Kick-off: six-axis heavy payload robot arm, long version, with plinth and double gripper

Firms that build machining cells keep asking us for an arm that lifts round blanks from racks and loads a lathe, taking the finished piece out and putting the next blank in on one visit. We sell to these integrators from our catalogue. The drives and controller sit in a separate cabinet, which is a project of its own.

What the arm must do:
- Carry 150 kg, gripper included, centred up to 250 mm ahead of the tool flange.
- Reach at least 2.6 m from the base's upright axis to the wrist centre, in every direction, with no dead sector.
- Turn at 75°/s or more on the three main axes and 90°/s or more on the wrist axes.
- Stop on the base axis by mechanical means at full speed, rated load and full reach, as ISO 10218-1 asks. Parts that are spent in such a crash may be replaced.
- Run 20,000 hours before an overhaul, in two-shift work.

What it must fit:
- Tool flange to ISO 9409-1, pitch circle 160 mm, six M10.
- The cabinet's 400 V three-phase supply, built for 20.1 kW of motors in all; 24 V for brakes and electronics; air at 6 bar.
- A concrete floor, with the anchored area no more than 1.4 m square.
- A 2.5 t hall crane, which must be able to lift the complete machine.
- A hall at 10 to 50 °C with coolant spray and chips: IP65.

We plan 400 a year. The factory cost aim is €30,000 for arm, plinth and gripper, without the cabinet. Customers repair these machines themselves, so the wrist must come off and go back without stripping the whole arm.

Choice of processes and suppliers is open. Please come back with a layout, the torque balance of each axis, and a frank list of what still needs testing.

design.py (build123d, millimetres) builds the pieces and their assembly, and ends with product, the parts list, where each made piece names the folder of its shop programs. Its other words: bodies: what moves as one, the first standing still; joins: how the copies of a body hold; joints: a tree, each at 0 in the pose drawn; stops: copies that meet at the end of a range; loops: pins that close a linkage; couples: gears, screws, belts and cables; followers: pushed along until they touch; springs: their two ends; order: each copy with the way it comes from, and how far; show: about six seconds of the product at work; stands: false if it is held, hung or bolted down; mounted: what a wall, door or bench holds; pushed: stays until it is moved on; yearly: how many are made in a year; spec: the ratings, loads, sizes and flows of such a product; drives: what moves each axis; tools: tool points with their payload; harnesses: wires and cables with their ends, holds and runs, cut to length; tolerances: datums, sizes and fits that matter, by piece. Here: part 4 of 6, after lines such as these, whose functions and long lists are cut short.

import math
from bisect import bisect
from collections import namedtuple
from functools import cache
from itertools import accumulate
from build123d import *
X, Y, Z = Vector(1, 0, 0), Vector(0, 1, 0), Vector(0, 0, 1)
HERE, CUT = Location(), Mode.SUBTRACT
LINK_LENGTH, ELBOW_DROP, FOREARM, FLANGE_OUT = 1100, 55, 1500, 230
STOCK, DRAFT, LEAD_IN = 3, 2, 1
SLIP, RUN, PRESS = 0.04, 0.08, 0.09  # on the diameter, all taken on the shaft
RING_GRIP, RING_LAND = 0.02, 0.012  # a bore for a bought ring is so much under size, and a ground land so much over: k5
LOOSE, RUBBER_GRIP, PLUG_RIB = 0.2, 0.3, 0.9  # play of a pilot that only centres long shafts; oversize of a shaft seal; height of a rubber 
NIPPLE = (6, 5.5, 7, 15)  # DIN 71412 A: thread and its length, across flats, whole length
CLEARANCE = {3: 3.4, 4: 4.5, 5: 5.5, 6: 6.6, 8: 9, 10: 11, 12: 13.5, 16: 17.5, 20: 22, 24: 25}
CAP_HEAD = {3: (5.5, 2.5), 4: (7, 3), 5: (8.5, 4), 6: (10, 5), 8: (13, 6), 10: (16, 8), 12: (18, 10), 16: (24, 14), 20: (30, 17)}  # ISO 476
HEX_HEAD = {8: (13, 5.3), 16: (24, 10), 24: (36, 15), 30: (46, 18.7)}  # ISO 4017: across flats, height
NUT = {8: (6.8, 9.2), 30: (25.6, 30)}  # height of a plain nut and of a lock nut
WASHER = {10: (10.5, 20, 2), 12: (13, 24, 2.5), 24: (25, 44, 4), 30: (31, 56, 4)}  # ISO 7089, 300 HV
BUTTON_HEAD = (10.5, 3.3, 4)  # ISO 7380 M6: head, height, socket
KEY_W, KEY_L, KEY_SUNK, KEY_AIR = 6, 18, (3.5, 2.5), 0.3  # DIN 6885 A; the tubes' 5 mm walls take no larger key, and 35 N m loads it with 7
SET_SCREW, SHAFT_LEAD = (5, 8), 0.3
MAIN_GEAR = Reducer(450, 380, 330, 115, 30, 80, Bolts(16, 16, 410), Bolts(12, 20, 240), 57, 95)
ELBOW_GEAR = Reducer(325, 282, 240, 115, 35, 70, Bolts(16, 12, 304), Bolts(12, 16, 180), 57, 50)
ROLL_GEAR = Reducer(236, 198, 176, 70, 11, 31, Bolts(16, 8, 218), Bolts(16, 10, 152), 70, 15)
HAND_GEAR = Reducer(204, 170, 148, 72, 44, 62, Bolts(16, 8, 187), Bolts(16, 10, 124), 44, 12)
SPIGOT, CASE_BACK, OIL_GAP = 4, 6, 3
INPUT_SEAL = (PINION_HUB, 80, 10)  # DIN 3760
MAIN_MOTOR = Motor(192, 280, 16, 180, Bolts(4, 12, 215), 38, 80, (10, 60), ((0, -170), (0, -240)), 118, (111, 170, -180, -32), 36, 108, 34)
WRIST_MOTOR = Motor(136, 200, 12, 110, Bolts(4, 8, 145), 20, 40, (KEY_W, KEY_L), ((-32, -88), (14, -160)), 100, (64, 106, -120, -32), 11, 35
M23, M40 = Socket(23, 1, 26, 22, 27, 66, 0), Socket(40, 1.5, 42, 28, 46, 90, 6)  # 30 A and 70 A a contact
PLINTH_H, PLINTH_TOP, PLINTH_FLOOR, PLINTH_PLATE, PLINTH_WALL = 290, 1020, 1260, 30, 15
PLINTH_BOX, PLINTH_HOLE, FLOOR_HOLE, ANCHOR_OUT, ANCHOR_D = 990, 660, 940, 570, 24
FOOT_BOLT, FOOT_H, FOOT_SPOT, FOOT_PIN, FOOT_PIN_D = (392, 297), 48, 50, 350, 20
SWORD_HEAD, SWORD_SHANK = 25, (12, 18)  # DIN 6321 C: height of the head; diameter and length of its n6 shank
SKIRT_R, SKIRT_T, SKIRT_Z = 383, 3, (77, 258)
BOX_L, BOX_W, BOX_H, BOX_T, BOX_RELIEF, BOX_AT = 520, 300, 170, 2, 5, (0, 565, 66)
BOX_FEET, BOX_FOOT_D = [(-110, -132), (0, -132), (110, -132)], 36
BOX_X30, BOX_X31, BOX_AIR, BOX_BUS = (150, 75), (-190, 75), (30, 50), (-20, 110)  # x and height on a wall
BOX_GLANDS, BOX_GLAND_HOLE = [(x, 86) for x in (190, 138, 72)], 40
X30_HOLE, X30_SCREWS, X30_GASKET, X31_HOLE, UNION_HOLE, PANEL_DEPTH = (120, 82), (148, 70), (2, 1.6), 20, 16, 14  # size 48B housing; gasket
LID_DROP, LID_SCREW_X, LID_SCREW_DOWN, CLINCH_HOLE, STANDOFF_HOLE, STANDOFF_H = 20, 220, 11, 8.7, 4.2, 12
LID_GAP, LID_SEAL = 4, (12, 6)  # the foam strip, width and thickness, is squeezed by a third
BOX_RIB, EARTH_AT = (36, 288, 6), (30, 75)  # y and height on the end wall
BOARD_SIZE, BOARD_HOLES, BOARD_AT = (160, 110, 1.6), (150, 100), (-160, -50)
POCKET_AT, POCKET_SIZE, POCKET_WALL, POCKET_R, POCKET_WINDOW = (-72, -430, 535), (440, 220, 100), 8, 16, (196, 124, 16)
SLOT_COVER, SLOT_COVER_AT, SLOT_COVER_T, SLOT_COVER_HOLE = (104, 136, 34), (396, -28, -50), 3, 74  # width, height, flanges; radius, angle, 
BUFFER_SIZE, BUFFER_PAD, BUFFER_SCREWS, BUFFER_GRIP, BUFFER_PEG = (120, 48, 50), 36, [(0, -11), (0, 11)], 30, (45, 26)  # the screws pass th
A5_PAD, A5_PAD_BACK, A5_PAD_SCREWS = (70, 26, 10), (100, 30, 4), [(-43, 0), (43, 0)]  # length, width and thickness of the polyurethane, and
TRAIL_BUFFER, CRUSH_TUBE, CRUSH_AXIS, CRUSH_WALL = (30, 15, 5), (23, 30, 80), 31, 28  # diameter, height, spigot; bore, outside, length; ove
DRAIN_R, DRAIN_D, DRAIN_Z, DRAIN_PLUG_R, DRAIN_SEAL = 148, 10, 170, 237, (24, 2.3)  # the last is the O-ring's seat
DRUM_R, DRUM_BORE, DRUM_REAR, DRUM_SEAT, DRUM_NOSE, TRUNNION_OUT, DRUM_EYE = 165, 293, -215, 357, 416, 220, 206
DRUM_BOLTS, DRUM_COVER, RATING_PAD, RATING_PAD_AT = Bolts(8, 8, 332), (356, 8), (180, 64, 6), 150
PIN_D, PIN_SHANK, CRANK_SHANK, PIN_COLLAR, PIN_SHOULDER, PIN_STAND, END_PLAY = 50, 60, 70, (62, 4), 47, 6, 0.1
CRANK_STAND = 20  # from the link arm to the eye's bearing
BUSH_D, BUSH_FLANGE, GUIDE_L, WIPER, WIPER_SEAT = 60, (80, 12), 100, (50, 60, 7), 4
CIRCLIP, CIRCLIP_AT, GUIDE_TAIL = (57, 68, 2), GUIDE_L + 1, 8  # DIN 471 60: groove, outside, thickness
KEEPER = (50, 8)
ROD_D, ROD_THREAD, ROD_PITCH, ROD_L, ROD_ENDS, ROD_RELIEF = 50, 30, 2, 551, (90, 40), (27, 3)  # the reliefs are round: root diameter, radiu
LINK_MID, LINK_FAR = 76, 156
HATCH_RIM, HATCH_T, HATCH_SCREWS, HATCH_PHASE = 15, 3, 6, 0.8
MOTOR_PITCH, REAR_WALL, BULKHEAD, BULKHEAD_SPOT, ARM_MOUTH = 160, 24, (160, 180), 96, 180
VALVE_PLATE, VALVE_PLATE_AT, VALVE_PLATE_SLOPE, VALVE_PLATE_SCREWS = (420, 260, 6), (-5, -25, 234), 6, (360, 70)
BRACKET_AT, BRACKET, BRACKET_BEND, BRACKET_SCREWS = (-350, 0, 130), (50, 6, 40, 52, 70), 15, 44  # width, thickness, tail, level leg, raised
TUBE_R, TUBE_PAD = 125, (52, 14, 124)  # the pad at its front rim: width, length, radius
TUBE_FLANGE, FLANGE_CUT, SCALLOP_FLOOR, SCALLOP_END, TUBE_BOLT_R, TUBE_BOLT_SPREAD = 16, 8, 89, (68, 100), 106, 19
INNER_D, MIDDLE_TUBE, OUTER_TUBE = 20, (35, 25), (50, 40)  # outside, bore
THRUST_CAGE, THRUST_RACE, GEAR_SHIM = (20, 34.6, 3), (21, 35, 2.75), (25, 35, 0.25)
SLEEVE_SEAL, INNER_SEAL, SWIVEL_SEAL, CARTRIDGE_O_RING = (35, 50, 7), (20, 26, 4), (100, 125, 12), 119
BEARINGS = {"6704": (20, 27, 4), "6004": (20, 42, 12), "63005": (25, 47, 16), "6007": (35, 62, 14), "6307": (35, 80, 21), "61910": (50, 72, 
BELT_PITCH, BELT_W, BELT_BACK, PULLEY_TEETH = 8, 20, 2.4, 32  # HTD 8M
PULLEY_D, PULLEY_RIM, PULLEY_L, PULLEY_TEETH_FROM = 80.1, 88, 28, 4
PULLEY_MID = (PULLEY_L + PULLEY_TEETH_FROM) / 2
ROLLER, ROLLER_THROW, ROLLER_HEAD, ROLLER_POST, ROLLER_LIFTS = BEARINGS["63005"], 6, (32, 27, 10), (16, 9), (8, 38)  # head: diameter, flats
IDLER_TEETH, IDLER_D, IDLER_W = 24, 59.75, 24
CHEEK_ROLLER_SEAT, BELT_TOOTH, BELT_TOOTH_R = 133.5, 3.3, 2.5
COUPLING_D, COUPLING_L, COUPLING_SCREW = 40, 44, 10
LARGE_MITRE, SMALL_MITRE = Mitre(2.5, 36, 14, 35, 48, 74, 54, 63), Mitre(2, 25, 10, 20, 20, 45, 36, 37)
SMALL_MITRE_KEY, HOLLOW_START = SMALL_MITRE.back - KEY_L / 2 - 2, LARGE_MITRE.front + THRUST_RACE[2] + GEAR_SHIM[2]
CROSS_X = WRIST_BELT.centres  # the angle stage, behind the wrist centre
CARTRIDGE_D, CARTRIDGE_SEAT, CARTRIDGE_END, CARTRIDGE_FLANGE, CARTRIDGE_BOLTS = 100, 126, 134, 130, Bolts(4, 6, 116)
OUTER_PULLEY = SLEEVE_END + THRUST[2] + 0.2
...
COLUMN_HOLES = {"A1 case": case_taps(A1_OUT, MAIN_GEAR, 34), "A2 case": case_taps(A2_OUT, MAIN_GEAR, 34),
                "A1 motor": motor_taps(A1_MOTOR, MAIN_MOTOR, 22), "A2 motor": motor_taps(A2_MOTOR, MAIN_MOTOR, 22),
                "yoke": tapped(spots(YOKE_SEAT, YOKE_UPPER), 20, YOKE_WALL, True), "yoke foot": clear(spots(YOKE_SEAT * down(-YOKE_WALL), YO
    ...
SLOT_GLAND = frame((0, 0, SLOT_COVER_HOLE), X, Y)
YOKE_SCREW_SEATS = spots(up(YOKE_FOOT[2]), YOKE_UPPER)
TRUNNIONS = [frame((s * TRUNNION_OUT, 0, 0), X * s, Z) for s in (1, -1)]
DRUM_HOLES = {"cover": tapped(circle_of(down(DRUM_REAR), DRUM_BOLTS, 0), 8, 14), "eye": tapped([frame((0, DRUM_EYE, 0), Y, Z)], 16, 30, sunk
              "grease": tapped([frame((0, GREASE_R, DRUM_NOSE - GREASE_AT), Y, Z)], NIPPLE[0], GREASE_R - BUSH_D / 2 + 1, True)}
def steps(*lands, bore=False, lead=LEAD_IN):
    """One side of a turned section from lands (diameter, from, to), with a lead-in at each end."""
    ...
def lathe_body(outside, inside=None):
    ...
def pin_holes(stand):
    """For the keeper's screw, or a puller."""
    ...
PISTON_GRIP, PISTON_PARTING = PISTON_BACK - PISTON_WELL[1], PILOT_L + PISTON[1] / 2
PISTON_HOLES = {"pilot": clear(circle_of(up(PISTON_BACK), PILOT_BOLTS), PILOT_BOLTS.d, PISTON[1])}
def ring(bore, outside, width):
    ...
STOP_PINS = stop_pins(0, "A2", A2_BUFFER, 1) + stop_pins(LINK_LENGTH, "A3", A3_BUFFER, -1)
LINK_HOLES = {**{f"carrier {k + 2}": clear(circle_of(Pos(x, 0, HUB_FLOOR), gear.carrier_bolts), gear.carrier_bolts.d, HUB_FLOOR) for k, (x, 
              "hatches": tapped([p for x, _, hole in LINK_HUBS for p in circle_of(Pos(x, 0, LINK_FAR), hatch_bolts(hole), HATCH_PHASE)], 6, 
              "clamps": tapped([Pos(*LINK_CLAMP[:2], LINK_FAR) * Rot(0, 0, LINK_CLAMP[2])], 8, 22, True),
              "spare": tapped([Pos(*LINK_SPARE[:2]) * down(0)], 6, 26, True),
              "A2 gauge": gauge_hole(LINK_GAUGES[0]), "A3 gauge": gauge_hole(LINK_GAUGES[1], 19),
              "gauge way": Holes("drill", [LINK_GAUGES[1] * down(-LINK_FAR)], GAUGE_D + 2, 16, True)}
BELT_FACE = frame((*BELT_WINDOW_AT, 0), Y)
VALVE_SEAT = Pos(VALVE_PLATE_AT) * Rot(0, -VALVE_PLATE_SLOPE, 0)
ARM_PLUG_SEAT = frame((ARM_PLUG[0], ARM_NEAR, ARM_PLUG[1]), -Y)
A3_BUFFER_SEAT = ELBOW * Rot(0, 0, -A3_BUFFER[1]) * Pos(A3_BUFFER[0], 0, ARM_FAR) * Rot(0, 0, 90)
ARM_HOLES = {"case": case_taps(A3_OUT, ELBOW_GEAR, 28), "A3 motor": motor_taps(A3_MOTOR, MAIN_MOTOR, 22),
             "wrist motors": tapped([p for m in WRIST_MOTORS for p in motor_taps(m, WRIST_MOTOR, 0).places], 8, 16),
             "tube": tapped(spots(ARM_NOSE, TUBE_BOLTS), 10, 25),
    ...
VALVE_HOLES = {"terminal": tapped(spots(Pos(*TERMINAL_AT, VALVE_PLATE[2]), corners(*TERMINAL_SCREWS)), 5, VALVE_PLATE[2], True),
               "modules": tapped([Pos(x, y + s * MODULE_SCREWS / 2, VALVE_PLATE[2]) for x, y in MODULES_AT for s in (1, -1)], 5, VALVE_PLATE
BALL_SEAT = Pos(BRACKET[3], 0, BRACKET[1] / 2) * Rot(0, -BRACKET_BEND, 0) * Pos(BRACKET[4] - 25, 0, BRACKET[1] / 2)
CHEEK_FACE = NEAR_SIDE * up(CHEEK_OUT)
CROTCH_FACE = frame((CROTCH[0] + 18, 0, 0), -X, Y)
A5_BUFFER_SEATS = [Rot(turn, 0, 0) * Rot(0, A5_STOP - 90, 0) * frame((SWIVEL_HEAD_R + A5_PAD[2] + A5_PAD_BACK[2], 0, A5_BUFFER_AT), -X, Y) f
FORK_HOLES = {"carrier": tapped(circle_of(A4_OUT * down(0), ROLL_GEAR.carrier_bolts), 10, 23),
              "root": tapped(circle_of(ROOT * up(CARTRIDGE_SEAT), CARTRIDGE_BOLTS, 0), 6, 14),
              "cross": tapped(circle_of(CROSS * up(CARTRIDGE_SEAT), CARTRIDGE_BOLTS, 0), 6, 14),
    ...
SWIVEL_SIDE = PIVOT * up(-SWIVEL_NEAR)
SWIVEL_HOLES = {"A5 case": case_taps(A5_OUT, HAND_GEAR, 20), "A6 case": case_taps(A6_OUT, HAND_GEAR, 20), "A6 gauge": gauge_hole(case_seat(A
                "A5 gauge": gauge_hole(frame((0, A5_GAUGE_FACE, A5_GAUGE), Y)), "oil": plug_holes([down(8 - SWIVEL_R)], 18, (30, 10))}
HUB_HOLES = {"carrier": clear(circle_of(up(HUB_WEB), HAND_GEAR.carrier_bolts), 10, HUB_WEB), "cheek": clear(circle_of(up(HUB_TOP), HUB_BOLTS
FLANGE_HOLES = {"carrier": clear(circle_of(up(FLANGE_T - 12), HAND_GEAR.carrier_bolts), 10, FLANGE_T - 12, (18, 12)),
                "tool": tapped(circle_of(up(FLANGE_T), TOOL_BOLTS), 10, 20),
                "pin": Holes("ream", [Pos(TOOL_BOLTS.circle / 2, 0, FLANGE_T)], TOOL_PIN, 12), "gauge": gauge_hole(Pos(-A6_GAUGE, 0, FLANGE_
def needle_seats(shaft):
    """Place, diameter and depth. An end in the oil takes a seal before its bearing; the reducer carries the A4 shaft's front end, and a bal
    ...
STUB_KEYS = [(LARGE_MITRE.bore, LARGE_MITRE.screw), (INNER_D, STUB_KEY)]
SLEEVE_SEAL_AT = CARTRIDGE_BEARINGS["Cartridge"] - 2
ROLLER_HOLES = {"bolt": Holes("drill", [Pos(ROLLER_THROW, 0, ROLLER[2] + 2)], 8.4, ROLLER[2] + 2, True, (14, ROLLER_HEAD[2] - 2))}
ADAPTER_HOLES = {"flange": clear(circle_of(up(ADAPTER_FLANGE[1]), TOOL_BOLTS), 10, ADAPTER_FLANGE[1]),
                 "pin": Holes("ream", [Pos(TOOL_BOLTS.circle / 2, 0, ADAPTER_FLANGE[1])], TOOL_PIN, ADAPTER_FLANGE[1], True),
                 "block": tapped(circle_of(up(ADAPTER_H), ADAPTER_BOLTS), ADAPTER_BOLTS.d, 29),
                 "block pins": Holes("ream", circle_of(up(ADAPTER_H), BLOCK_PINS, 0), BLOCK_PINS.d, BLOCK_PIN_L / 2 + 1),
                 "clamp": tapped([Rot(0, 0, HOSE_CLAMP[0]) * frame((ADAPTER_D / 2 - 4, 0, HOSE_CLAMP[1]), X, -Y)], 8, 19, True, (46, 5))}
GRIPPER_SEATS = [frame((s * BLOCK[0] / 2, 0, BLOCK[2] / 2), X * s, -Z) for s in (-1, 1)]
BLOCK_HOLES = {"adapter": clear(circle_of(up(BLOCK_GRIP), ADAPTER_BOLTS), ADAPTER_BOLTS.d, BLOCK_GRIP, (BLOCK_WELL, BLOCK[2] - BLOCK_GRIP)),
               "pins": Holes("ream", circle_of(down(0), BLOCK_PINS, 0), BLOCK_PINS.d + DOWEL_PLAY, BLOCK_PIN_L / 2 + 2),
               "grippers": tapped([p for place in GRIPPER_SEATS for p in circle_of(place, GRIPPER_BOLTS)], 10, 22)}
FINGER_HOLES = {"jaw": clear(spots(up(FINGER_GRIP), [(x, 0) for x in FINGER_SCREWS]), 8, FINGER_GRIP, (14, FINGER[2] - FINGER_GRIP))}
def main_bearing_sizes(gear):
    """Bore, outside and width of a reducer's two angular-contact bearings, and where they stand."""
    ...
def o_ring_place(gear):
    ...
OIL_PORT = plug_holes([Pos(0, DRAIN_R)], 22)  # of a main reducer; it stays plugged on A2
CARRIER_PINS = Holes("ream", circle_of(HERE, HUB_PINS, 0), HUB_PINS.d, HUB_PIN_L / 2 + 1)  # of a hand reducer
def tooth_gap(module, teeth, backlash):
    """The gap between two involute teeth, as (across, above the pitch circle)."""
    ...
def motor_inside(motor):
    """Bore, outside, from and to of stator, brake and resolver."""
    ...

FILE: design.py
def make_motor_housing(motor):
    s, n = motor.side, motor.length
    eight = lambda side, cut: outline([p for k in range(4) for p in (tuple(Vector(side / 2, y).rotate(Axis.Z, 90 * k))[:2] for y in (cut - side / 2, side / 2 - cut))])
    with BuildPart() as housing:
        prism(slab(s, s, s / 6), -motor.plate)
        prism(eight(s - 4, s / 5), 0.66 * n, up(-0.7 * n))
        prism(eight(s, s / 4), 0.22 * n, up(-0.92 * n))
        prism(eight(s, s / 4), 0.05 * n, down(-0.92 * n), 40)
        prism(eight(0.56 * s, s / 8), 0.03 * n, down(-0.97 * n), 30)
        with Locations(*circle_of(down(-motor.plate), motor.bolts._replace(circle=motor.bolts.circle + s / 10))):
            Cylinder(s / 10 + 2, n, align=(Align.CENTER, Align.CENTER, Align.MIN), mode=CUT)
        lathe_body(steps((motor.pilot - SLIP, -2, SPIGOT)))
        for y, z in motor.sockets:
            brick((s / 2 - 8, s / 2 + 6), (y - 16, y + 16), (z - 16, z + 16))
        for _, outside, z0, z1 in motor_inside(motor).values():
            disc(outside, z0, z1, mode=CUT)
        disc(motor.shaft + RUN, -0.95 * n - 0.1, SPIGOT, mode=CUT)
        disc(motor.shaft + 24 + RUN, -24.05, -7.95, mode=CUT)
        drilled(clear(circle_of(HERE, motor.bolts), motor.bolts.d, motor.plate))
    return housing.part

def make_motor_rotor(motor):
    (gap, _, z0, z1), d, (key, long) = motor_inside(motor)["stator"], motor.shaft, motor.key
    with BuildPart() as rotor:
        lathe_body(steps((d, -0.95 * motor.length, z0 + 8), (gap - 1, z0 + 8, z1 - 8), (d, z1 - 8, -24), (d + 24, -24, -8), (d, -8, motor.shaft_length)))
        brick((d / 4, d / 2 + 2.5), (-key / 2, key / 2), (motor.shaft_length - 3 - long, motor.shaft_length - 3))
    return rotor.part


def make_motor_ring(motor, which):
    bore, outside, z0, z1 = motor_inside(motor)[which]
    with BuildPart() as part:
        disc(outside, z0, z1)
        disc(bore, z0, z1, mode=CUT)
    return part.part


def socket_mouth(motor, n, size):
    """Power (0) or resolver (1): the angled sockets look sideways on a main motor, and toward the flange on a wrist motor."""
    return frame((motor.stand + size.lift, *motor.sockets[n]), Y if motor is MAIN_MOTOR else Z) * up(size.reach)


def make_motor_socket(motor, size):
    r, back = size.d / 2, -size.reach - size.d / 2 - 1
    with BuildPart() as socket:
        turned([(0, back), (r, back, 8), (r, 0), (size.thread / 2, 0), (size.thread / 2, 10), (0, 10)])
        disc(min(size.d - 4, 30), 0, motor.stand + size.lift - motor.side / 2 - 6, frame((0, 0, -size.reach), -X, Z))
    return socket.part


def make_motor_plug(size):
    r, bore, length = size.plug / 2, size.thread / 2, size.plug_length
    with BuildPart() as plug:
        turned([(0, 10), (bore, 10), (bore, 0), (r, 0), (r, 20), (r - 2, 21), (r - 2, length - 22), (r - 1, length - 21), (r - 1, length - 8), (0.6 * r, length), (0, length)])
    return plug.part


# ======== Bought: gears, belts and bearings
def mitre_holes(gear):
    return tapped([opposite_key(gear.hub / 2, gear.screw)], SET_SCREW[0], (gear.hub - gear.bore) / 2 + 1, True)


def make_mitre_gear(gear):
    """The apex is at the origin; a tooth gap lies on +x."""
    m, r, lean = gear.module, gear.module * gear.teeth / 2, math.sqrt(0.5)
    toe = 1 - gear.face * lean / r
    cone = lambda v, f=1: (f * (r + v * lean), f * (r - v * lean))
    heel, dish = cone(-2.2 * m), cone(-1.9 * m, toe)
    shoulder = (THRUST_RACE[1] if gear is SMALL_MITRE else gear.bore + 7) / 2
    gap = lambda f: Wire.make_polygon([(cone(v, f)[0], f * u, cone(v, f)[1]) for u, v in tooth_gap(m, gear.teeth / lean, 0.05)])
    with BuildPart() as wheel:
        turned([(gear.bore / 2, gear.front), (dish[0] - 1, gear.front), dish, cone(m, toe), cone(m), heel, (heel[0], heel[1] + m * gear.teeth / 20 - 1), (gear.hub / 2, gear.screw - 5),
                (gear.hub / 2, gear.back - 1), (shoulder, gear.back - 1), (shoulder, gear.back), (gear.bore / 2, gear.back)])
        with PolarLocations(0, gear.teeth):
            add(Solid.make_loft([gap(toe - 0.05), gap(1.05)], ruled=True), mode=CUT)
        hub_keyway(gear.bore, 0, gear.back)
        drilled(mitre_holes(gear))
    return wheel.part


def make_belt(sizes):
    """Its teeth are drawn on the free spans only"""
    tooth, spans = BELT_TOOTH_R, []
    wheels = [(Vector(-sizes.centres / 2, 0), PULLEY_D / 2), (Vector(sizes.centres / 2, 0), PULLEY_D / 2), (Vector(sizes.idler), IDLER_D / 2)]
    for (a, r), (b, s) in zip(wheels, wheels[1:] + wheels[:1]):
        out = (b - a).normalized().rotate(Axis.Z, -math.degrees(math.acos((r - s) / (b - a).length)))
        spans.append((a + out * r, b + out * s, out))
    with BuildPart() as belt:
        with BuildSketch():
            for more, mode in ((BELT_BACK, Mode.ADD), (0, CUT)):
                with BuildLine():
                    for (a, b, out), (c, _, on_to) in zip(spans, spans[1:] + spans[:1]):
                        Line(a + out * more, b + out * more)
                        TangentArc(b + out * more, c + on_to * more, tangent=b - a)
                make_face(mode=mode)
            with Locations(*[a + (b - a).normalized() * run - out * (BELT_TOOTH - tooth) for a, b, out in spans for run in range(22, int((b - a).length) - 20, BELT_PITCH)]):
                Circle(tooth)
        extrude(amount=BELT_W / 2, both=True)
    return belt.part


def make_bearing_ring(size, outer):
    """The balls' track is drawn as a rib on the inner ring."""
    bore, outside, w = BEARINGS[size]
    r, rib, play = bore / 2 + (outside - bore) / 5, min((outside - bore) / 10, 2), 0.03 * outer
    track = [(r + 10 * play, 0), (r + 10 * play, w / 3 - play), (r + rib + play, w / 3 - play), (r + rib + play, 2 * w / 3 + play), (r + 10 * play, 2 * w / 3 + play), (r + 10 * play, w)]
    edge = (outside if outer else bore) / 2
    with BuildPart() as part:
        turned(track + [(edge, w, 0.6), (edge, 0, 0.6)])
    return part.part


def make_circlip(groove, outside, t):
    with BuildPart() as clip:
        add(ring(groove, outside, t))
        brick((0, outside), (-1.5 * t, 1.5 * t), (0, t), mode=CUT)
        with Locations(*[((groove + outside) / 4 - 0.2, s * 3 * t) for s in (1, -1)]):
            Hole(0.6 * t)
    return clip.part


def make_key():
    with BuildPart() as key:
        with BuildSketch(Plane.YZ):
            SlotOverall(KEY_L, KEY_W, rotation=90)
        extrude(amount=KEY_W)
    return key.part


# ======== Bought: screws and fittings
def shank(d, length):
    turned([(0, 0), (d / 2, 0), (d / 2, 0.6 - length), (d / 2 - 0.6, -length), (0, -length)])


@cache
def make_screw(standard, d, length):
    with BuildPart() as screw:
        shank(d, length)
        if standard == "ISO4762":
            head, socket = CAP_HEAD[d]
            turned([(0, 0), (head / 2, 0), (head / 2, 0.9 * d), (head / 2 - 0.09 * d, d), (0, d)])
            hexagon(socket, 0.45 * d, d, CUT)
        elif standard == "ISO4017":
            hexagon(HEX_HEAD[d][0], 0, HEX_HEAD[d][1])
        elif standard == "ISO7380":
            head, height, socket = BUTTON_HEAD
            turned([(0, 0), (head / 2, 0), (head / 2, 0.6), (0.4 * head, 2.2), (0.24 * head, height), (0, height)])
            hexagon(socket, 1.2, height, CUT)
        else:
            hexagon(d / 2, -d / 2, 0, CUT)
    return screw.part


def make_nut(d, locking=False):
    across, (plain, tall) = HEX_HEAD[d][0], NUT[d]
    with BuildPart() as nut:
        hexagon(across, 0, plain)
        if locking:
            turned([(0, plain), (0.47 * across, plain), (0.4 * across, tall), (0, tall)])
        Hole(d / 2)
    return nut.part


def make_dowel(d, length):
    with BuildPart() as dowel:
        lathe_body(steps((d, 0, length)))
    return dowel.part


def make_sword_pin():
    """Relieved toward the round dowel, so that it only clocks the base."""
    with BuildPart() as pin:
        lathe_body(steps((SWORD_SHANK[0] + RING_GRIP, -SWORD_SHANK[1], 0), (FOOT_PIN_D - RING_GRIP, 0, SWORD_HEAD)))
        for side in (1, -1):
            prism(outline([(side * x, y) for x, y in ((8, 0), (1, 12), (12, 12), (12, -12), (1, -12))][::-side]), SWORD_HEAD, mode=CUT)
    return pin.part


def make_eye_bolt():
    with BuildPart() as eye:  # DIN 580 M16
        shank(16, 27)
        turned([(0, 0), (17.5, 0), (17.5, 6), (9, 14), (0, 14)])
        with Locations(up(35) * Rot(90, 0, 0)):
            Torus(24.5, 7)
    return eye.part


def make_screw_plug(d):
    with BuildPart() as plug:
        shank(d, 12)
        disc(d + 8, 0, 4)
        hexagon(d / 2, -3, 4, CUT)
    return plug.part


def make_taper_plug(sizes):
    d, _, length = sizes
    with BuildPart() as plug:
        shank(d, length)
        hexagon(d // 2, -length / 2, 0, CUT)
    return plug.part


def make_end_cap():
    d, width = CROTCH_PLUG
    with BuildPart() as cap:
        lathe_body(steps((d + RUBBER_GRIP, -width, 0), lead=0.5))
        disc(d - 4, -width, -2, mode=CUT)
    return cap.part


def make_grease_nipple():
    d, length, across, whole = NIPPLE
    top = whole - length
    with BuildPart() as nipple:
        shank(d, length)
        hexagon(across, 0, 3)
        turned([(0, 3), (3, 3), (2.4, top - 4), (3.25, top - 2), (2, top), (0, top)])
        Hole(1)
    return nipple.part


def make_cap_plug(hole, head):
    r = hole / 2
    ribs = [p for z in (-8, -4) for p in ((r, z - 1.5), (r + PLUG_RIB, z), (r, z + 0.3))]
    with BuildPart() as cap:
        turned([(0, 0), (r - 3, 0), (r - 3, -11), (r - 0.6, -11), *ribs, (r, 0), (head / 2, 0), (head / 2, 3, 2), (0, 4)])
    return cap.part


def make_buffer():
    (length, width, height), (peg, deep) = BUFFER_SIZE, BUFFER_PEG
    with BuildPart() as buffer:
        prism(slab(length - 2 * BUFFER_PAD, width), height)
        prism(slab(length, width - 2, 4), height - 1)
        lathe_body(steps((peg - SLIP, -deep, LEAD_IN)))
        drilled(clear(spots(up(BUFFER_GRIP), BUFFER_SCREWS), 12, BUFFER_GRIP + deep, (20, height - BUFFER_GRIP)))
    return buffer.part


ROUND_BUFFER_TAP = tapped([up(sum(TRAIL_BUFFER[1:]))], 8, 8, True)


def make_round_buffer():
    d, height, spigot = TRAIL_BUFFER
    with BuildPart() as buffer:
        lathe_body(steps((d, 0, height), (CRUSH_TUBE[0] - 2 * LOOSE, height, height + spigot), lead=0.5))
        drilled(ROUND_BUFFER_TAP)
    return buffer.part


def make_wrist_buffer():
    (length, width, pad), back = A5_PAD, A5_PAD_BACK[2]
    with BuildPart() as buffer:
        prism(slab(*A5_PAD_BACK[:2], 2), back)
        prism(slab(length, width, 4), pad, up(back))
        drilled(clear(spots(up(back), A5_PAD_SCREWS), 5, back))
    return buffer.part


def clamp_eye(bore):
    """Where the cable runs through a clamp, along the clamp's x."""
    return frame((0, 0, CLAMP_FOOT + bore / 2), X, -Z)


BALL_EYE = frame((0, 0, BALL_D / 2 + 2), X, -Z)


def clamp_foot(eye, bore):
    height = eye.position.Z
    brick((-CLAMP_W / 2, CLAMP_W / 2), (-17, 17), (0, height))
    disc(bore, -BALL_D, BALL_D, eye, CUT)
    drilled(clear([up(CLAMP_GRIP)], 8, CLAMP_GRIP, (14, 2 * height)))


def make_clamp(bore):
    with BuildPart() as clamp:
        disc(bore + 2 * CLAMP_WALL, -CLAMP_W / 2, CLAMP_W / 2, clamp_eye(bore))
        clamp_foot(clamp_eye(bore), bore)
    return clamp.part


def strand_eye(k):
    return Pos(0, STRANDS[k]) * clamp_eye(STRAND_D)


def make_band_clamp():
    with BuildPart() as clamp:
        prism(slab(STRAND_D + 12, len(STRANDS) * STRAND_PITCH + 6, 12), CLAMP_W, clamp_eye(STRAND_D) * up(-CLAMP_W / 2))
        prism(slab(CLAMP_W, 2 * STRANDS[-1] + 18), CLAMP_FOOT)
        for k in range(len(STRANDS)):
            disc(STRAND_D, -CLAMP_W, CLAMP_W, strand_eye(k), CUT)
        drilled(clear(spots(up(CLAMP_GRIP), STRAND_SCREWS), 8, CLAMP_GRIP, (14, 2 * STRAND_D)))
    return clamp.part


def make_ball_holder():
    with BuildPart() as holder:
        with Locations(BALL_EYE):
            Sphere(BALL_D / 2, -38, 38)
        disc(BALL_D + 2, -8, 8, BALL_EYE)
        clamp_foot(BALL_EYE, TRUNK_D)
    return holder.part


STRAP_EYE = Pos(TUBE_R + STRAP_T + HOSES_D / 2, 0)


def make_hose_strap():
    with BuildPart() as strap:
        for more, mode in ((2 * STRAP_T, Mode.ADD), (0, CUT)):
            disc(2 * TUBE_R + more, -STRAP_W / 2, STRAP_W / 2, mode=mode)
            disc(HOSES_D + more, -STRAP_W / 2, STRAP_W / 2, STRAP_EYE, mode)
    return strap.part


def make_grommet(wall, bore):
    r = GLAND_HOLE / 2
    with BuildPart() as grommet:
        turned([(bore / 2, -wall - 4), (r + 2, -wall - 4), (r + 4, -wall), (r, -wall), (r, 0), (r + 6, 0), (r + 6, 6, 3), (bore / 2, 6)])
    return grommet.part


def make_cable_gland():
    """Its rubber insert seals each cable in a hole of its own; these are drawn as one bore"""
    with BuildPart() as gland:
        disc(BOX_GLAND_HOLE, -PANEL_DEPTH, 0)
        hexagon(BOX_GLAND_HOLE + 4, 0, 6)
        disc(BOX_GLAND_HOLE + 2, 6, 14)
        Hole(STRAND_D / 2)
    return gland.part


def make_clinch_nut():
    with BuildPart() as nut:
        turned([(3, -0.9), (CLINCH_HOLE / 2, -0.9), (CLINCH_HOLE / 2, 0), (5.5, 0), (5.5, 4), (3, 4)])
    return nut.part


X30_FLANGE = (X30_SCREWS[0] + 17, X30_SCREWS[1] + 26, 6)
X30_TAPS = tapped(spots(up(8), corners(*X30_SCREWS)), 6, 8, True)


def make_motor_connector():
    with BuildPart() as housing:
        prism(slab(*X30_FLANGE), X30_TAPS.depth)
        prism(slab(X30_HOLE[0] + 8, X30_HOLE[1] + 8, 5), 40)
        prism(slab(X30_HOLE[0] - 1, X30_HOLE[1] - 1, 3), -PANEL_DEPTH)
        prism(slab(*X30_HOLE, 3), 24, up(16), mode=CUT)
        drilled(X30_TAPS)
    return housing.part


def make_connector_gasket():
    with BuildPart() as gasket:
        with BuildSketch():
            RectangleRounded(*X30_FLANGE)
            RectangleRounded(*X30_HOLE, 3, mode=CUT)
            with Locations(*corners(*X30_SCREWS)):
                Circle(CLEARANCE[6] / 2, mode=CUT)
        extrude(amount=X30_GASKET[0])
    return gasket.part


def make_panel_socket(hole, bore=0):
    with BuildPart() as socket:
        r = hole / 2
        turned([(bore / 2, -PANEL_DEPTH), (r, -PANEL_DEPTH), (r, 0), (r + 4, 0), (r + 4, 4), (r + 1.5, 4), (r + 1.5, 22), (r - 1, 22), (r - 1, 8), (bore / 2, 8)])
    return socket.part


def make_panel_nut(hole):
    with BuildPart() as nut:
        hexagon(hole + 4, 0, 4)
        Hole(hole / 2)
    return nut.part


# ======== Bought: pneumatics
VALVE_PORTS = tapped([frame((-TERMINAL[0] / 2, y, 18), -X, Y) for y in (-33, -11, 11, 33)] + [frame((TERMINAL[0] / 2, -28, 18), X, Y)], 5, 6)
VALVE_SOCKET = frame((TERMINAL[0] / 2 - 26, 33, TERMINAL[2] + MODULE_PORT_H), Z)


def make_hose_fitting():
    with BuildPart() as fitting:
        shank(5, 4)
        hexagon(FITTING_D, 0, 6)
        disc(FITTING_D - 0.5, 6, FITTING_L)
        Hole(1.3)
    return fitting.part


def make_valve_terminal():
    length, width, height = TERMINAL
    with BuildPart() as terminal:
        prism(slab(length, width, 4), 6)
        brick((-length / 2, length / 2), (18 - width / 2, width / 2 - 18), (0, height - 20))
        with GridLocations(0, 22, 1, 4):
            Box(length - 16, 19, height, align=(Align.CENTER, Align.CENTER, Align.MIN))
        disc(16, -MODULE_PORT_H, 0, VALVE_SOCKET)
        drilled(clear(spots(up(6), corners(*TERMINAL_SCREWS)), 5, 6), VALVE_PORTS)
    return terminal.part


def make_field_module():
    width, length, height = MODULE
    with BuildPart() as module:
        prism(slab(width, length, 8), 6)
        prism(slab(width, length - 30, 4), height)
        with Locations(*[(0, y, height) for y in MODULE_PORTS]):
            Cylinder(9, 2 * MODULE_PORT_H)
        drilled(clear(spots(up(6), [(0, MODULE_SCREWS / 2), (0, -MODULE_SCREWS / 2)]), 5, 6))
    return module.part


JAW_WAYS = [Rot(0, 0, 120 * k) * Pos(JAW_AT, 0, GRIPPER_H + JAW_PROUD) for k in range(3)]
JAW_TAPS = tapped(spots(HERE, [(x, 0) for x in FINGER_SCREWS]), 8, 15)


GRIPPER_PORTS = tapped([Rot(0, 0, s * GRIPPER_PORT_ANGLE) * frame((GRIPPER_D / 2 - 6, 0, z), X, Z) for s, z in zip((1, -1), GRIPPER_PORT_Z)], 5, 6, sunk=(FITTING_D + 3, 2))
JAW_PIN = Pos(WEDGE_PIN_AT) * NEAR_SIDE * Rot(0, 0, -math.degrees(math.atan(WEDGE_GAIN)))


def jaw_shape(place, travel, play, mode):
    """A T-shaped jaw with the stem that reaches down to the piston, or the room for them."""
    (length, width, height), (x, _, z), stem = JAW_SIZE, WEDGE_PIN_AT, WEDGE_PIN[0] / 2
    for wide, top in ((width / 2, 0), (width / 2 + 6, 10 - height)):
        brick((-length / 2 - travel, length / 2 + travel), (-wide - play, wide + play), (-height - play, top + play), place, mode)
    brick((x - stem + 1 - travel, x + stem - 1 + travel), (-stem - 5 * play, stem + 5 * play), (z - travel, -height), place, mode)


def make_gripper_body():
    r = GRIPPER_D / 2
    with BuildPart() as gripper:
        lathe_body(steps((BLOCK_BORE - SLIP, -SPIGOT, 0), (GRIPPER_D - 10, 0, 54), (GRIPPER_D - 16, 54, 58), (GRIPPER_D, 58, GRIPPER_H), (26, GRIPPER_H, GRIPPER_H + 4)))
        for place in JAW_WAYS:
            jaw_shape(place, JAW_STROKE[1] + 2, RUN / 2, CUT)
        disc(WEDGE[0], WEDGE[1] + JAW_STROKE[0], WEDGE[2] + JAW_STROKE[1], mode=CUT)
        with BuildSketch(Plane.XY.offset(GRIPPER_FOOT)), PolarLocations(r, GRIPPER_BOLTS.count, 60):
            SlotCenterToCenter(GRIPPER_D - GRIPPER_BOLTS.circle, 26)
        extrude(amount=GRIPPER_H, mode=CUT)
        drilled(clear(circle_of(up(GRIPPER_FOOT), GRIPPER_BOLTS), 10, GRIPPER_FOOT), GRIPPER_PORTS)
    return gripper.part


def make_wedge_piston():
    with BuildPart() as piston:
        disc(WEDGE[0] - RUN, *WEDGE[1:])
        for place in JAW_WAYS:
            jaw_shape(place, JAW_STROKE[1] + 2, RUN / 2, CUT)
            with BuildSketch(Plane(place * JAW_PIN)):
                SlotCenterToCenter(2.4 * JAW_STROKE[1], WEDGE_PIN[0] + RUN)
            extrude(amount=WEDGE_PIN[1] / 2 + 0.2, both=True, mode=CUT)
    return piston.part


def make_jaw():
    with BuildPart() as jaw:
        jaw_shape(HERE, 0, 0, Mode.ADD)
        disc(WEDGE_PIN[0], -WEDGE_PIN[1] / 2, WEDGE_PIN[1] / 2, JAW_PIN)
        drilled(JAW_TAPS)
    return jaw.part


# ======== Where every copy lies, and the body that carries it
def on(body_name, place, local=(HERE,), lift=0):
    return [(body_name, place * p * up(lift)) for p in getattr(local, "places", local)]


def half_tooth(gear):
    return Rot(0, 0, 180 / gear.teeth)


# The wrist's shafts, each clocked so that its mitre gear meshes.
SHAFTS = {"A4 shaft": WRIST * ROOT, "A5 rotor": WRIST * ROOT, "A6 shaft": WRIST * ROOT,
          "A5 cross": WRIST * CROSS * half_tooth(SMALL_MITRE), "A6 cross": WRIST * CROSS * half_tooth(LARGE_MITRE),
          "A5 input": WRIST * PIVOT, "A6 idler": WRIST * PIVOT * half_tooth(LARGE_MITRE), "A6 input": WRIST * Rot(0, 0, -90),
          "A4 rotor": ARM * DRIVE_LINES[0], "A6 rotor": ARM * DRIVE_LINES[2]}
LINES = {"A4": "A4 shaft", "A5": "A5 rotor", "A6": "A6 shaft"}


def along(shaft, z, flipped=False):
    return [(shaft, SHAFTS[shaft] * (down(z) if flipped else up(z)))]


def keys_of(shaft, sizes, which=slice(None)):
    return on(shaft, SHAFTS[shaft], [Pos(key_floor(sizes.d), 0, z) for z in sizes.keys[which]])


def needles_of(shaft, sizes):
    return on(shaft, SHAFTS[shaft], [place * up(-depth) for place, _, depth in needle_seats(sizes)])


def set_screws(hubs, bore, z):
    return [(b, place * opposite_key(bore / 2 + SET_SCREW[1], z)) for b, place in hubs]


def reducer_places(name, gear, cases, carriers):
    inside = lambda levels: [(b, place * up(z)) for b, place in cases for z in levels]
    return {f"{name} case": cases, f"{name} carrier": carriers, f"{name} bearing": inside(main_bearing_sizes(gear)[3]),
            f"{name} seal": [(b, place * down(-CASE_BACK)) for b, place in cases], f"{name} O ring": inside([o_ring_place(gear)])}


def motor_places(name, motor, housings, axes):
    mouths = lambda size, *which: [(b, place * socket_mouth(motor, n, size)) for b, place in housings for n in which]
    sockets = {f"{name} power socket": mouths(M40, 0), f"{name} socket": mouths(M23, 1)} if motor is MAIN_MOTOR else {f"{name} socket": mouths(M23, 0, 1)}
    return {**{f"{name} {part}": housings for part in ("housing", "stator", "brake", "resolver")}, **sockets,
            f"{name} rotor": [(f"{axis} rotor", place) for axis, (_, place) in zip(axes, housings)]}


GRIPPERS = [TOOL * up(ADAPTER_H) * place for place in GRIPPER_SEATS]
JAWS = [(f"jaw {3 * g + k + 1}", gripper * way) for g, gripper in enumerate(GRIPPERS) for k, way in enumerate(JAW_WAYS)]
WEDGES = [(f"gripper {g + 1}", place) for g, place in enumerate(GRIPPERS)]
CARTRIDGES = [("A6 shaft", ROOT), ("A6 cross", CROSS), ("A6 idler", PIVOT)]
YOKE, BRACKET_PLACE, VALVES = BASE * YOKE_SEAT, ARM * Pos(BRACKET_AT) * Rot(0, 0, 90), ARM * VALVE_SEAT
ROLLER_SEATS = on("arm", ARM, ARM_HOLES["rollers"]) + on("fork", WRIST, FORK_HOLES["rollers"])
ROLLERS = [(b, place * Pos(-ROLLER_THROW, 0, ROLLER_LIFTS[k % 2])) for k, (b, place) in enumerate(ROLLER_SEATS)]
TERMINAL_PLACE = VALVES * Pos(*TERMINAL_AT, VALVE_PLATE[2])
EYE = frame((DRUM * up(ROD_WAY.length)).position, Y, ROD_WAY)
PIVOTS = [*[DRUM * place * up(PIN_STAND + END_PLAY) for place in TRUNNIONS], LINK * CRANK * up(CRANK_STAND)]
PLACES = {
    "Plinth floor": on("base", HERE), "Plinth top": on("base", up(PLINTH_H - PLINTH_PLATE)),
    "Plinth wall": on("base", HERE, [Rot(0, 0, 90 * k) * Pos(-PLINTH_BOX / 2, PLINTH_WALL - PLINTH_BOX / 2, PLINTH_PLATE) * NEAR_SIDE for k in range(4)]),
    "Base": on("base", BASE), "Skirt": on("base", BASE, SKIRT_HALVES), "Base dowel": on("base", BASE * Pos(*FOOT_PINS[0], -25)),
    "Sword pin": on("base", BASE * Pos(*FOOT_PINS[3]) * Rot(0, 0, 45)), "Foot washer": on("base", BASE, BASE_HOLES["feet"]),
    "Connector box": on("base", BOX), "Box lid": on("base", BOX), "Clinch nut": on("base", BOX, [p * down(-BOX_T) for p in LID_SCREWS]),
    "Box rib": on("base", BOX, [Pos(x, 0, BOX_T) for x, _ in BOX_FEET]), "Corner bar": on("base", BOX, spots(HERE, corners(BOX_L - BOX_RELIEF, BOX_W - BOX_RELIEF))),
    "Lid seal": on("base", BOX * up(BOX_H + LID_GAP)), "Earth nut": on("base", BOX * EARTH, (HERE, up(NUT[8][0]))),
    "Standoff": on("base", BOX, STANDOFFS), "Resolver board": on("base", BOX * Pos(*BOARD_AT, STANDOFF_H)),
    "Connector gasket": on("base", BOX * box_wall(*BOX_X30)), "Motor connector": on("base", BOX * box_wall(*BOX_X30) * up(X30_GASKET[1])),
    "Data socket": on("base", BOX * box_wall(*BOX_X31)),
    "Bus socket": on("base", BOX * box_wall(*BOX_BUS)), "Air union": on("base", BOX * box_wall(*BOX_AIR)),
    "Large panel nut": on("base", BOX * box_wall(*BOX_X31) * down(-BOX_T)), "Small panel nut": on("base", BOX, [box_wall(*p) * down(-BOX_T) for p in (BOX_BUS, BOX_AIR)]),
    "Cable gland": on("base", BOX, [box_wall(*p, -1) for p in BOX_GLANDS]), "Gland nut": on("base", BOX, [box_wall(*p, -1) * down(-BOX_T) for p in BOX_GLANDS]),
    "Cover grommet": on("column", BASE * SLOT_COVER_SEAT * SLOT_GLAND),
    "Column": on("column", BASE), "Fork pocket": on("column", BASE * Pos(POCKET_AT)), "Slot cover": on("column", BASE * SLOT_COVER_SEAT),
    "Thread cap": on("column", BASE, COLUMN_HOLES["caps"]), "Plate plug": on("column", BASE, COLUMN_HOLES["spare"]),

    "Eye bolt": on("column", BASE, EYE_SEATS) + on("drum", DRUM, DRUM_HOLES["eye"]),
    "Oil plug": on("column", BASE, COLUMN_HOLES["oil"].places + COLUMN_HOLES["A1 oil"].places) + on("fork", WRIST, FORK_HOLES["oil"]) + on("hand", WRIST, SWIVEL_HOLES["oil"])
    + on("arm", ARM, ARM_HOLES["oil"].places + ARM_HOLES["drain"].places) + on("base", BASE * DRAIN_PLUG) + on("link", LINK, OIL_PORT, -LEAD_IN),
    "Access plug": on("arm", ARM, ARM_HOLES["access"]),
    "Grease nipple": on("drum", DRUM, DRUM_HOLES["grease"]), "Rod wiper": on("drum", DRUM * up(DRUM_NOSE + WIPER_SEAT)),
    **reducer_places("Main reducer", MAIN_GEAR, on("column", BASE, (A1_OUT, A2_OUT)), on("base", BASE * A1_OUT) + on("link", LINK)),
    **reducer_places("Elbow reducer", ELBOW_GEAR, on("arm", ARM * A3_OUT), on("link", LINK * Pos(LINK_LENGTH, 0))),
    **reducer_places("Roll reducer", ROLL_GEAR, on("arm", WRIST * A4_OUT), on("fork", WRIST * A4_OUT)),
    **reducer_places("Hand reducer", HAND_GEAR, on("hand", WRIST, (A5_OUT, A6_OUT)), on("fork", WRIST * A5_OUT) + on("flange", WRIST * A6_OUT)),
    **motor_places("Main motor", MAIN_MOTOR, on("column", BASE, (A1_MOTOR, A2_MOTOR)) + on("arm", ARM * A3_MOTOR), ("A1", "A2", "A3")),
    **motor_places("Wrist motor", WRIST_MOTOR, on("arm", ARM, WRIST_MOTORS), ("A4", "A5", "A6")),
    "A1 pinion": on("A1 rotor", BASE * A1_MOTOR), "A2 pinion": on("A2 rotor", BASE * A2_MOTOR), "A3 pinion": on("A3 rotor", ARM * A3_MOTOR),
    "Input seal": on("column", BASE, (A1_SEAL, A2_SEAL), -INPUT_SEAL[2]) + on("arm", ARM, [A3_SEAL], -INPUT_SEAL[2]),
    "Roll eccentric": on("A4 shaft", WRIST * A4_OUT), "Hand eccentric": on("A5 input", WRIST * A5_OUT) + along("A6 input", A6_FACE),
    "Drum yoke": on("column", YOKE), "Drum": on("drum", DRUM), "Drum cover": on("drum", DRUM * down(DRUM_REAR)), "Rod guide": on("drum", DRUM * up(DRUM_NOSE)),
    "Circlip": on("drum", DRUM * down(DRUM_NOSE - CIRCLIP_AT)), "Yoke dowel": on("column", BASE, COLUMN_HOLES["yoke pins"], -20),
    "Pivot pin": on("drum", DRUM, TRUNNIONS), "Crank pin": on("link", LINK * CRANK), "Keeper": on("link", LINK * CRANK, pin_holes(CRANK_STAND)),
    "Pivot bearing outer": list(zip(("column", "column", "rod"), PIVOTS)), "Pivot bearing inner": list(zip(("drum", "drum", "link"), PIVOTS)),
    "Rod": on("rod", DRUM * up(ROD_FOOT)), "Rod eye": on("rod", EYE), "Piston": on("rod", DRUM * down(ROD_FOOT)), "Spring pilot": on("rod", DRUM * down(ROD_FOOT)),
    "Piston washer": on("rod", DRUM * down(ROD_FOOT - PISTON_GRIP)), "Piston nut": on("rod", DRUM * down(ROD_FOOT - PISTON_GRIP - WASHER[ROD_THREAD][2])),
    **{kind: on("drum", place) for kind, place in SPRING_SEATS.items()},
    "Link arm": on("link", LINK), "Shoulder hatch": on("link", LINK * up(LINK_FAR)), "Elbow hatch": on("link", LINK * Pos(LINK_LENGTH, 0, LINK_FAR)),
    "Stop pin": on("link", LINK, STOP_PINS) + on("column", BASE * A1_STOP_SEAT), "Buffer": on("column", BASE * A2_BUFFER_SEAT) + on("arm", ARM * A3_BUFFER_SEAT),
    "Trailing stop": on("trailing stop", BASE * TRAIL), "Round buffer": on("base", BASE * TRAIL, CRUSH_LINES), "Crush tube": on("base", BASE * TRAIL, CRUSH_LINES, TRAIL_BUFFER[1]),
    "Drain O ring": on("base", BASE, BASE_HOLES["drain"], DRAIN_SEAL[1] / 2),
    "Arm housing": on("arm", ARM), "Forearm tube": on("arm", TUBE), "Belt cover": on("arm", ARM * BELT_FACE), "Arm plug": on("arm", ARM * ARM_PLUG_SEAT),
    "Valve plate": on("arm", VALVES), "Valve terminal": on("arm", TERMINAL_PLACE),
    "Field module": on("arm", VALVES, spots(up(VALVE_PLATE[2]), MODULES_AT)),
    "Conduit bracket": on("arm", BRACKET_PLACE), "Ball holder": on("arm", BRACKET_PLACE * BALL_SEAT), "Holder nut": on("arm", BRACKET_PLACE * BALL_SEAT * down(-BRACKET[1])),
    "Conduit clamp": on("column", BASE, COLUMN_HOLES["clamps"]) + on("link", LINK, LINK_HOLES["clamps"]),
    "Bundle clamp": on("base", BASE * TROUGH_CLAMP) + on("column", BASE * PLATE_CLAMP),
    "Arm clamp": on("arm", ARM, ARM_HOLES["clamps"]), "Hose strap": on("arm", TUBE * up(STRAP_AT) * Rot(0, 0, -90)),
    "Branch clamp": on("column", BASE, COLUMN_HOLES["tub clamp"]), "Hose clamp": on("flange", TOOL, ADAPTER_HOLES["clamp"]),
    "A4 shaft": along("A4 shaft", 0), "A5 shaft": along("A5 rotor", 0), "A6 shaft": along("A6 shaft", 0), "Countershaft": along("A4 rotor", 0) + along("A6 rotor", 0),
    **{f"{axis} arm shaft": along(line, 0) for axis, line in LINES.items()}, **{f"{axis} muff": along(line, SPLIT) for axis, line in LINES.items()},
    "Nose plate": on("arm", TUBE * up(-SPIGOT - 1)), "Shaft circlip": along("A5 rotor", SPLIT - SHAFT_CLIP_AT),
    "Shaft bearing outer": along("A6 shaft", SHAFT_BEARING_AT), "Shaft bearing inner": along("A5 rotor", SHAFT_BEARING_AT),
    "Sleeve": along("A6 cross", 0) + along("A6 idler", 0), "Cross shaft": along("A5 cross", 0), "Pitch shaft": along("A5 input", 0), "Stub shaft": along("A6 input", 0),
    "Coupling": along("A4 rotor", COUPLING_X) + along("A5 rotor", APEX_TO_ARM + COUPLING_X) + along("A6 rotor", COUPLING_X),
    "Shaft pulley": (along("A4 rotor", A4_PULLEY + 2 * PULLEY_MID, True) + along("A6 rotor", A6_PULLEY + 2 * PULLEY_MID, True)
                     + along("A5 cross", OUTER_PULLEY) + along("A5 input", OUTER_PULLEY + 2 * PULLEY_MID, True)),
    "Sleeve pulley": along("A6 shaft", APEX_TO_ARM + A6_PULLEY) + along("A6 cross", CARTRIDGE_END) + along("A6 idler", CARTRIDGE_END + 2 * PULLEY_MID, True),
    "Tube pulley": along("A4 shaft", APEX_TO_ARM + A4_PULLEY),
    "Arm belt": on("arm", ARM, [frame((x + PULLEY_MID, 0, s * MOTOR_PITCH / 2), -X * s, Z * s) for x, s in ((A4_PULLEY, 1), (A6_PULLEY, -1))]),
    "Wrist belt": on("fork", WRIST, [frame((CROSS_X / 2, -z - PULLEY_MID, 0), -Y * s, X * s) for z, s in ((CARTRIDGE_END, 1), (OUTER_PULLEY, -1))]),
    "Large mitre gear": [c for shaft in ("A6 shaft", "A6 cross", "A6 idler", "A6 input") for c in along(shaft, 0)],
    "Small mitre gear": along("A5 rotor", 0) + along("A5 cross", 0),
    "Key": (keys_of("A4 shaft", A4_SHAFT) + keys_of("A4 shaft", A4_ARM_SHAFT) + keys_of("A5 rotor", A5_SHAFT) + keys_of("A5 rotor", A5_ARM_SHAFT)
            + keys_of("A6 shaft", A6_SHAFT) + keys_of("A6 shaft", A6_ARM_SHAFT) + keys_of("A5 cross", CROSS_SHAFT) + keys_of("A6 cross", SLEEVE)
            + keys_of("A5 input", PITCH_SHAFT) + keys_of("A6 idler", SLEEVE) + on("A6 input", SHAFTS["A6 input"], [Pos(key_floor(d), 0, z) for d, z in STUB_KEYS])
            + keys_of("A4 rotor", COUNTERSHAFT, slice(0, 3, 2)) + keys_of("A6 rotor", COUNTERSHAFT, slice(1, 3))),
    "Bearing cartridge": on("fork", WRIST, [line for _, line in CARTRIDGES]),
    **{f"{kind} bearing outer": on("fork", WRIST, [line for _, line in CARTRIDGES], z) for kind, z in CARTRIDGE_BEARINGS.items()},
    **{f"{kind} bearing inner": [(shaft, WRIST * line * up(z)) for shaft, line in CARTRIDGES] for kind, z in CARTRIDGE_BEARINGS.items()},
    "Cartridge O ring": on("fork", WRIST, [line for _, line in CARTRIDGES], CARTRIDGE_O_RING), "Sleeve seal": on("fork", WRIST, [line * down(SLEEVE_SEAL_AT) for _, line in CARTRIDGES]),
    "Inner seal": [c for shaft, _ in CARTRIDGES for c in along(shaft, HOLLOW_START + INNER_SEAL[2] + 0.5, True)], "Swivel seal": on("hand", WRIST * SWIVEL_SIDE * down(0)),
    "Counter bearing outer": on("arm", ARM, DRIVE_LINES[::2], COUNTERSHAFT.start), "Counter bearing inner": along("A4 rotor", COUNTERSHAFT.start) + along("A6 rotor", COUNTERSHAFT.start),
    "Tube bearing outer": on("arm", ARM * DRIVE_LINES[1], map(up, TUBE_BEARINGS)), "Tube bearing inner": [c for x in TUBE_BEARINGS for c in along("A4 shaft", APEX_TO_ARM + x)],
    "Swivel bearing outer": on("hand", WRIST * SWIVEL_SIDE * up(-SWIVEL_BEARING_SEAT[1])), "Swivel bearing inner": on("fork", WRIST * SWIVEL_SIDE * up(-SWIVEL_BEARING_SEAT[1])),
    "Small needle bearing": needles_of("A6 shaft", A6_SHAFT) + needles_of("A6 cross", SLEEVE) + needles_of("A6 idler", SLEEVE) + needles_of("A6 shaft", A6_ARM_SHAFT),
    "Large needle bearing": needles_of("A4 shaft", A4_SHAFT) + needles_of("A4 shaft", A4_ARM_SHAFT),
    "Roller eccentric": ROLLERS, "Roller bearing inner": ROLLERS, "Roller bearing outer": [(f"roller {k + 1}", place) for k, (_, place) in enumerate(ROLLERS)],
    "Short post": ROLLER_SEATS[::2], "Long post": ROLLER_SEATS[1::2],
    "Thrust bearing inner": along("A5 rotor", SMALL_MITRE.back) + along("A5 cross", SMALL_MITRE.back),
    "Thrust bearing outer": along("A6 shaft", LARGE_MITRE.front) + along("A6 cross", LARGE_MITRE.front),
    "Gear shim": along("A6 shaft", HOLLOW_START, True) + along("A6 cross", HOLLOW_START, True),
    "Thrust washer": along("A5 cross", OUTER_PULLEY, True) + along("A5 rotor", SPLIT - SHAFT_CLIP_AT, True),
    "Wrist fork": on("fork", WRIST), "Wrist cover": on("fork", WRIST * CHEEK_FACE), "Pitch hub": on("fork", WRIST * A5_OUT), "Fork plug": on("fork", WRIST * CROTCH_FACE),
    "Hub dowel": on("fork", WRIST * A5_OUT, CARRIER_PINS, -HUB_PIN_L / 2), "Wrist buffer": on("fork", WRIST, A5_BUFFER_SEATS),
    "Swivel housing": on("hand", WRIST), "Tool flange": on("flange", WRIST * A6_OUT), "Tool dowel": on("flange", WRIST * A6_OUT, FLANGE_HOLES["pin"], -10),
    "Gripper adapter": on("flange", TOOL), "Gripper block": on("flange", TOOL * up(ADAPTER_H)), "Gripper body": on("flange", HERE, GRIPPERS), "Jaw": JAWS, "Finger": JAWS,
    "Block dowel": on("flange", TOOL, ADAPTER_HOLES["block pins"], -BLOCK_PIN_L / 2), "Block washer": on("flange", TOOL * up(ADAPTER_H), BLOCK_HOLES["adapter"]),
    "Block plug": on("flange", TOOL * up(ADAPTER_H), BLOCK_HOLES["adapter"], BLOCK[2] - BLOCK_GRIP),
    "Flange washer": on("arm", ARM, ARM_HOLES["tube"], TUBE_FLANGE) + on("flange", TOOL, ADAPTER_HOLES["flange"]),
    "Wedge piston": WEDGES, "Hose fitting": on("arm", TERMINAL_PLACE, VALVE_PORTS) + [c for place in GRIPPERS for c in on("flange", place, GRIPPER_PORTS)],
}
PLACES["Motor plug"] = PLACES["Main motor socket"] + PLACES["Wrist motor socket"]
PLACES["Power plug"] = PLACES["Main motor power socket"]
PLACES["Idler pulley"] = PLACES["Roller bearing outer"]


def case_screws(name, gear):
    return [c for b, place in PLACES[f"{name} case"] for c in on(b, place, circle_of(up(-gear.front), gear.case_bolts))]


CLAMP_KINDS = ("Conduit clamp", "Arm clamp", "Branch clamp", "Hose clamp")
CAP, HEX, BUTTON, GRUB = "ISO4762", "ISO4017", "ISO7380", "ISO4026"
# Screws are class 10.9, tightened to torque; the aluminium castings are heat-treated to T6 before they are machined.
# Set screws, the keeper's screw, the rod's thread in its eye and all screws in covers go in with thread locker.
SCREWS = {  # standard, thread, length, copies
    "Foot bolt": (HEX, 24, 80, on("base", BASE, BASE_HOLES["feet"], WASHER[24][2])),
    "Main case screw": (CAP, 16, 80, case_screws("Main reducer", MAIN_GEAR)),
    "Main carrier screw": (CAP, 20, 60, on("base", BASE, BASE_HOLES["carrier"]) + on("link", LINK, LINK_HOLES["carrier 2"])),
    "Elbow case screw": (CAP, 12, 60, case_screws("Elbow reducer", ELBOW_GEAR)),
    "Elbow carrier screw": (CAP, 16, 55, on("link", LINK, LINK_HOLES["carrier 3"])),
    "Roll case screw": (CAP, 8, 35, case_screws("Roll reducer", ROLL_GEAR)),
    "Roll carrier screw": (CAP, 10, 90, on("fork", WRIST, FORK_HOLES["carrier"], ROLL_GEAR.length)),
    "Hand case screw": (CAP, 8, 35, case_screws("Hand reducer", HAND_GEAR)),
    "Pitch carrier screw": (CAP, 10, 50, on("fork", WRIST * A5_OUT, HUB_HOLES["carrier"])),
    "Hub screw": (CAP, 8, 25, on("fork", WRIST * A5_OUT, HUB_HOLES["cheek"])),
    "Flange screw": (CAP, 10, 35, on("flange", WRIST * A6_OUT, FLANGE_HOLES["carrier"])),
    "Main motor screw": (CAP, 12, 35, on("column", BASE, COLUMN_HOLES["A1 motor"].places + COLUMN_HOLES["A2 motor"].places, MAIN_MOTOR.plate) + on("arm", ARM, ARM_HOLES["A3 motor"], MAIN_MOTOR.plate)),
    "Wrist motor screw": (CAP, 8, 25, on("arm", ARM, ARM_HOLES["wrist motors"], WRIST_MOTOR.plate)),
    "Tube screw": (CAP, 10, 40, on("arm", ARM, ARM_HOLES["tube"], TUBE_FLANGE + WASHER[10][2])),
    "Cartridge screw": (CAP, 6, 20, [c for line in ("root", "cross", "pivot") for c in on("fork", WRIST, FORK_HOLES[line], CARTRIDGE_END - CARTRIDGE_SEAT)]),
    "Wrist cover screw": (CAP, 6, 35, on("fork", WRIST, FORK_HOLES["cover"], COVER_GRIP)),
    "Yoke screw": (CAP, 20, 70, on("column", YOKE, YOKE_SCREW_SEATS) + on("column", BASE, COLUMN_HOLES["yoke foot"])),
    "Pocket bolt": (HEX, 16, 30, on("column", BASE, COLUMN_HOLES["pocket"], POCKET_WALL)),
    "Drum cover screw": (CAP, 8, 20, on("drum", DRUM, DRUM_HOLES["cover"], DRUM_COVER[1])),
    "Pilot screw": (CAP, 5, 30, on("rod", DRUM * down(ROD_FOOT), PISTON_HOLES["pilot"])),
    "Keeper screw": (CAP, 12, 25, on("link", LINK * CRANK, pin_holes(CRANK_STAND), KEEPER[1])),
    "Buffer screw": (CAP, 12, 80, [c for b, place in PLACES["Buffer"] for c in on(b, place, spots(up(BUFFER_GRIP), BUFFER_SCREWS))]),

    "Wrist buffer screw, thread lock": (CAP, 5, 12, on("fork", WRIST, FORK_HOLES["buffers"], A5_PAD_BACK[2])),
    "Crush tube screw": (CAP, 8, 110, on("base", BASE, BASE_HOLES["buffers"])),  # it slides out through the wall as the tube folds
    "Hatch screw": (BUTTON, 6, 12, on("link", LINK, LINK_HOLES["hatches"], HATCH_T) + on("arm", ARM, ARM_HOLES["belt cover"], HATCH_T) + on("link", LINK, LINK_HOLES["spare"])),
    "Skirt screw": (BUTTON, 6, 10, on("base", BASE, BASE_HOLES["skirt"], SKIRT_T) + on("base", BOX, LID_SCREWS, BOX_T)),
    "Bracket screw": (CAP, 8, 20, on("arm", ARM, ARM_HOLES["valve plate"], VALVE_PLATE[2]) + on("arm", ARM, ARM_HOLES["bracket"], BRACKET[1])),
    "Short roller bolt": (CAP, 8, 40, [c for b, place in ROLLERS[::2] for c in on(b, place, ROLLER_HOLES["bolt"])]),
    "Long roller bolt": (CAP, 8, 70, [c for b, place in ROLLERS[1::2] for c in on(b, place, ROLLER_HOLES["bolt"])]),
    "Earth bolt": (HEX, 8, 25, on("base", BOX * EARTH * down(-BOX_T))),
    "Box screw": (CAP, 8, 20, on("base", BASE, BASE_HOLES["box"], BOX_T + BOX_RIB[2])),
    "Sheet screw": (CAP, 8, 16, on("column", BASE, COLUMN_HOLES["cover"], SLOT_COVER_T)),
    "Clamp screw": (CAP, 8, 20, [(b, place * up(CLAMP_GRIP)) for kind in CLAMP_KINDS for b, place in PLACES[kind]]
                    + [c for b, place in PLACES["Bundle clamp"] for c in on(b, place, spots(up(CLAMP_GRIP), STRAND_SCREWS))]),
    "Holder screw": (CAP, 8, 25, on("arm", BRACKET_PLACE * BALL_SEAT * up(CLAMP_GRIP))),
    "Valve screw": (CAP, 5, 12, on("arm", VALVES, VALVE_HOLES["terminal"].places + VALVE_HOLES["modules"].places, 6)),
    "Connector screw": (CAP, 6, 12, on("base", BOX * box_wall(*BOX_X30), spots(down(-BOX_T), corners(*X30_SCREWS)))),
    "Adapter screw": (CAP, 10, 35, on("flange", TOOL, ADAPTER_HOLES["flange"], WASHER[10][2])),
    "Block screw": (CAP, 12, 80, on("flange", TOOL * up(ADAPTER_H), BLOCK_HOLES["adapter"], WASHER[12][2])),
    "Gripper screw": (CAP, 10, 35, on("flange", TOOL * up(ADAPTER_H), BLOCK_HOLES["grippers"], GRIPPER_FOOT)),
    "Finger screw": (CAP, 8, 50, [c for jaw, place in JAWS for c in on(jaw, place, FINGER_HOLES["jaw"])]),
    "Board screw": (CAP, 3, 8, on("base", BOX, STANDOFFS, STANDOFF_H + BOARD_SIZE[2])),
}
HUBS = {"Shaft pulley": (INNER_D, PULLEY_MID), "Sleeve pulley": (MIDDLE_TUBE[0], PULLEY_MID), "Tube pulley": (OUTER_TUBE[0], PULLEY_MID), "Coupling": (INNER_D, COUPLING_SCREW),
        "Large mitre gear": (LARGE_MITRE.bore, LARGE_MITRE.screw), "Small mitre gear": (SMALL_MITRE.bore, SMALL_MITRE.screw)}
# The couplings are locked to their motors; the splines slide in their muffs as the arm warms.
SCREWS["Set screw"] = (GRUB, *SET_SCREW, [c for kind, sizes in HUBS.items() for c in set_screws(PLACES[kind], *sizes)]
                       + set_screws(PLACES["Coupling"], INNER_D, COUPLING_L - COUPLING_SCREW))
PLACES.update({name: screw[3] for name, screw in SCREWS.items()})


def each(name, piece=None):
    """Location * piece for every copy of that name."""
    piece = piece or make_screw(*SCREWS[name][:3])
    return [place * piece for _, place in PLACES[name]]


# ======== Parts list
def names(kind, *numbers):
    return [f"{kind}-{n}" for n in numbers or range(1, len(PLACES[kind]) + 1)]


def place_of(copy):
    kind, _, number = copy.rpartition("-")
    return PLACES[kind][int(number) - 1][1]


def point(place):
    return [round(v, 4) for v in place.position]


def heading(place):
    return [round(v, 7) for v in Axis(place).direction]


def threads_of(holes):
    return [{"male": False, "d": holes.d, "pitch": holes.pitch, "from": point(p), "to": point(p * up(-holes.depth))} for p in holes.places]
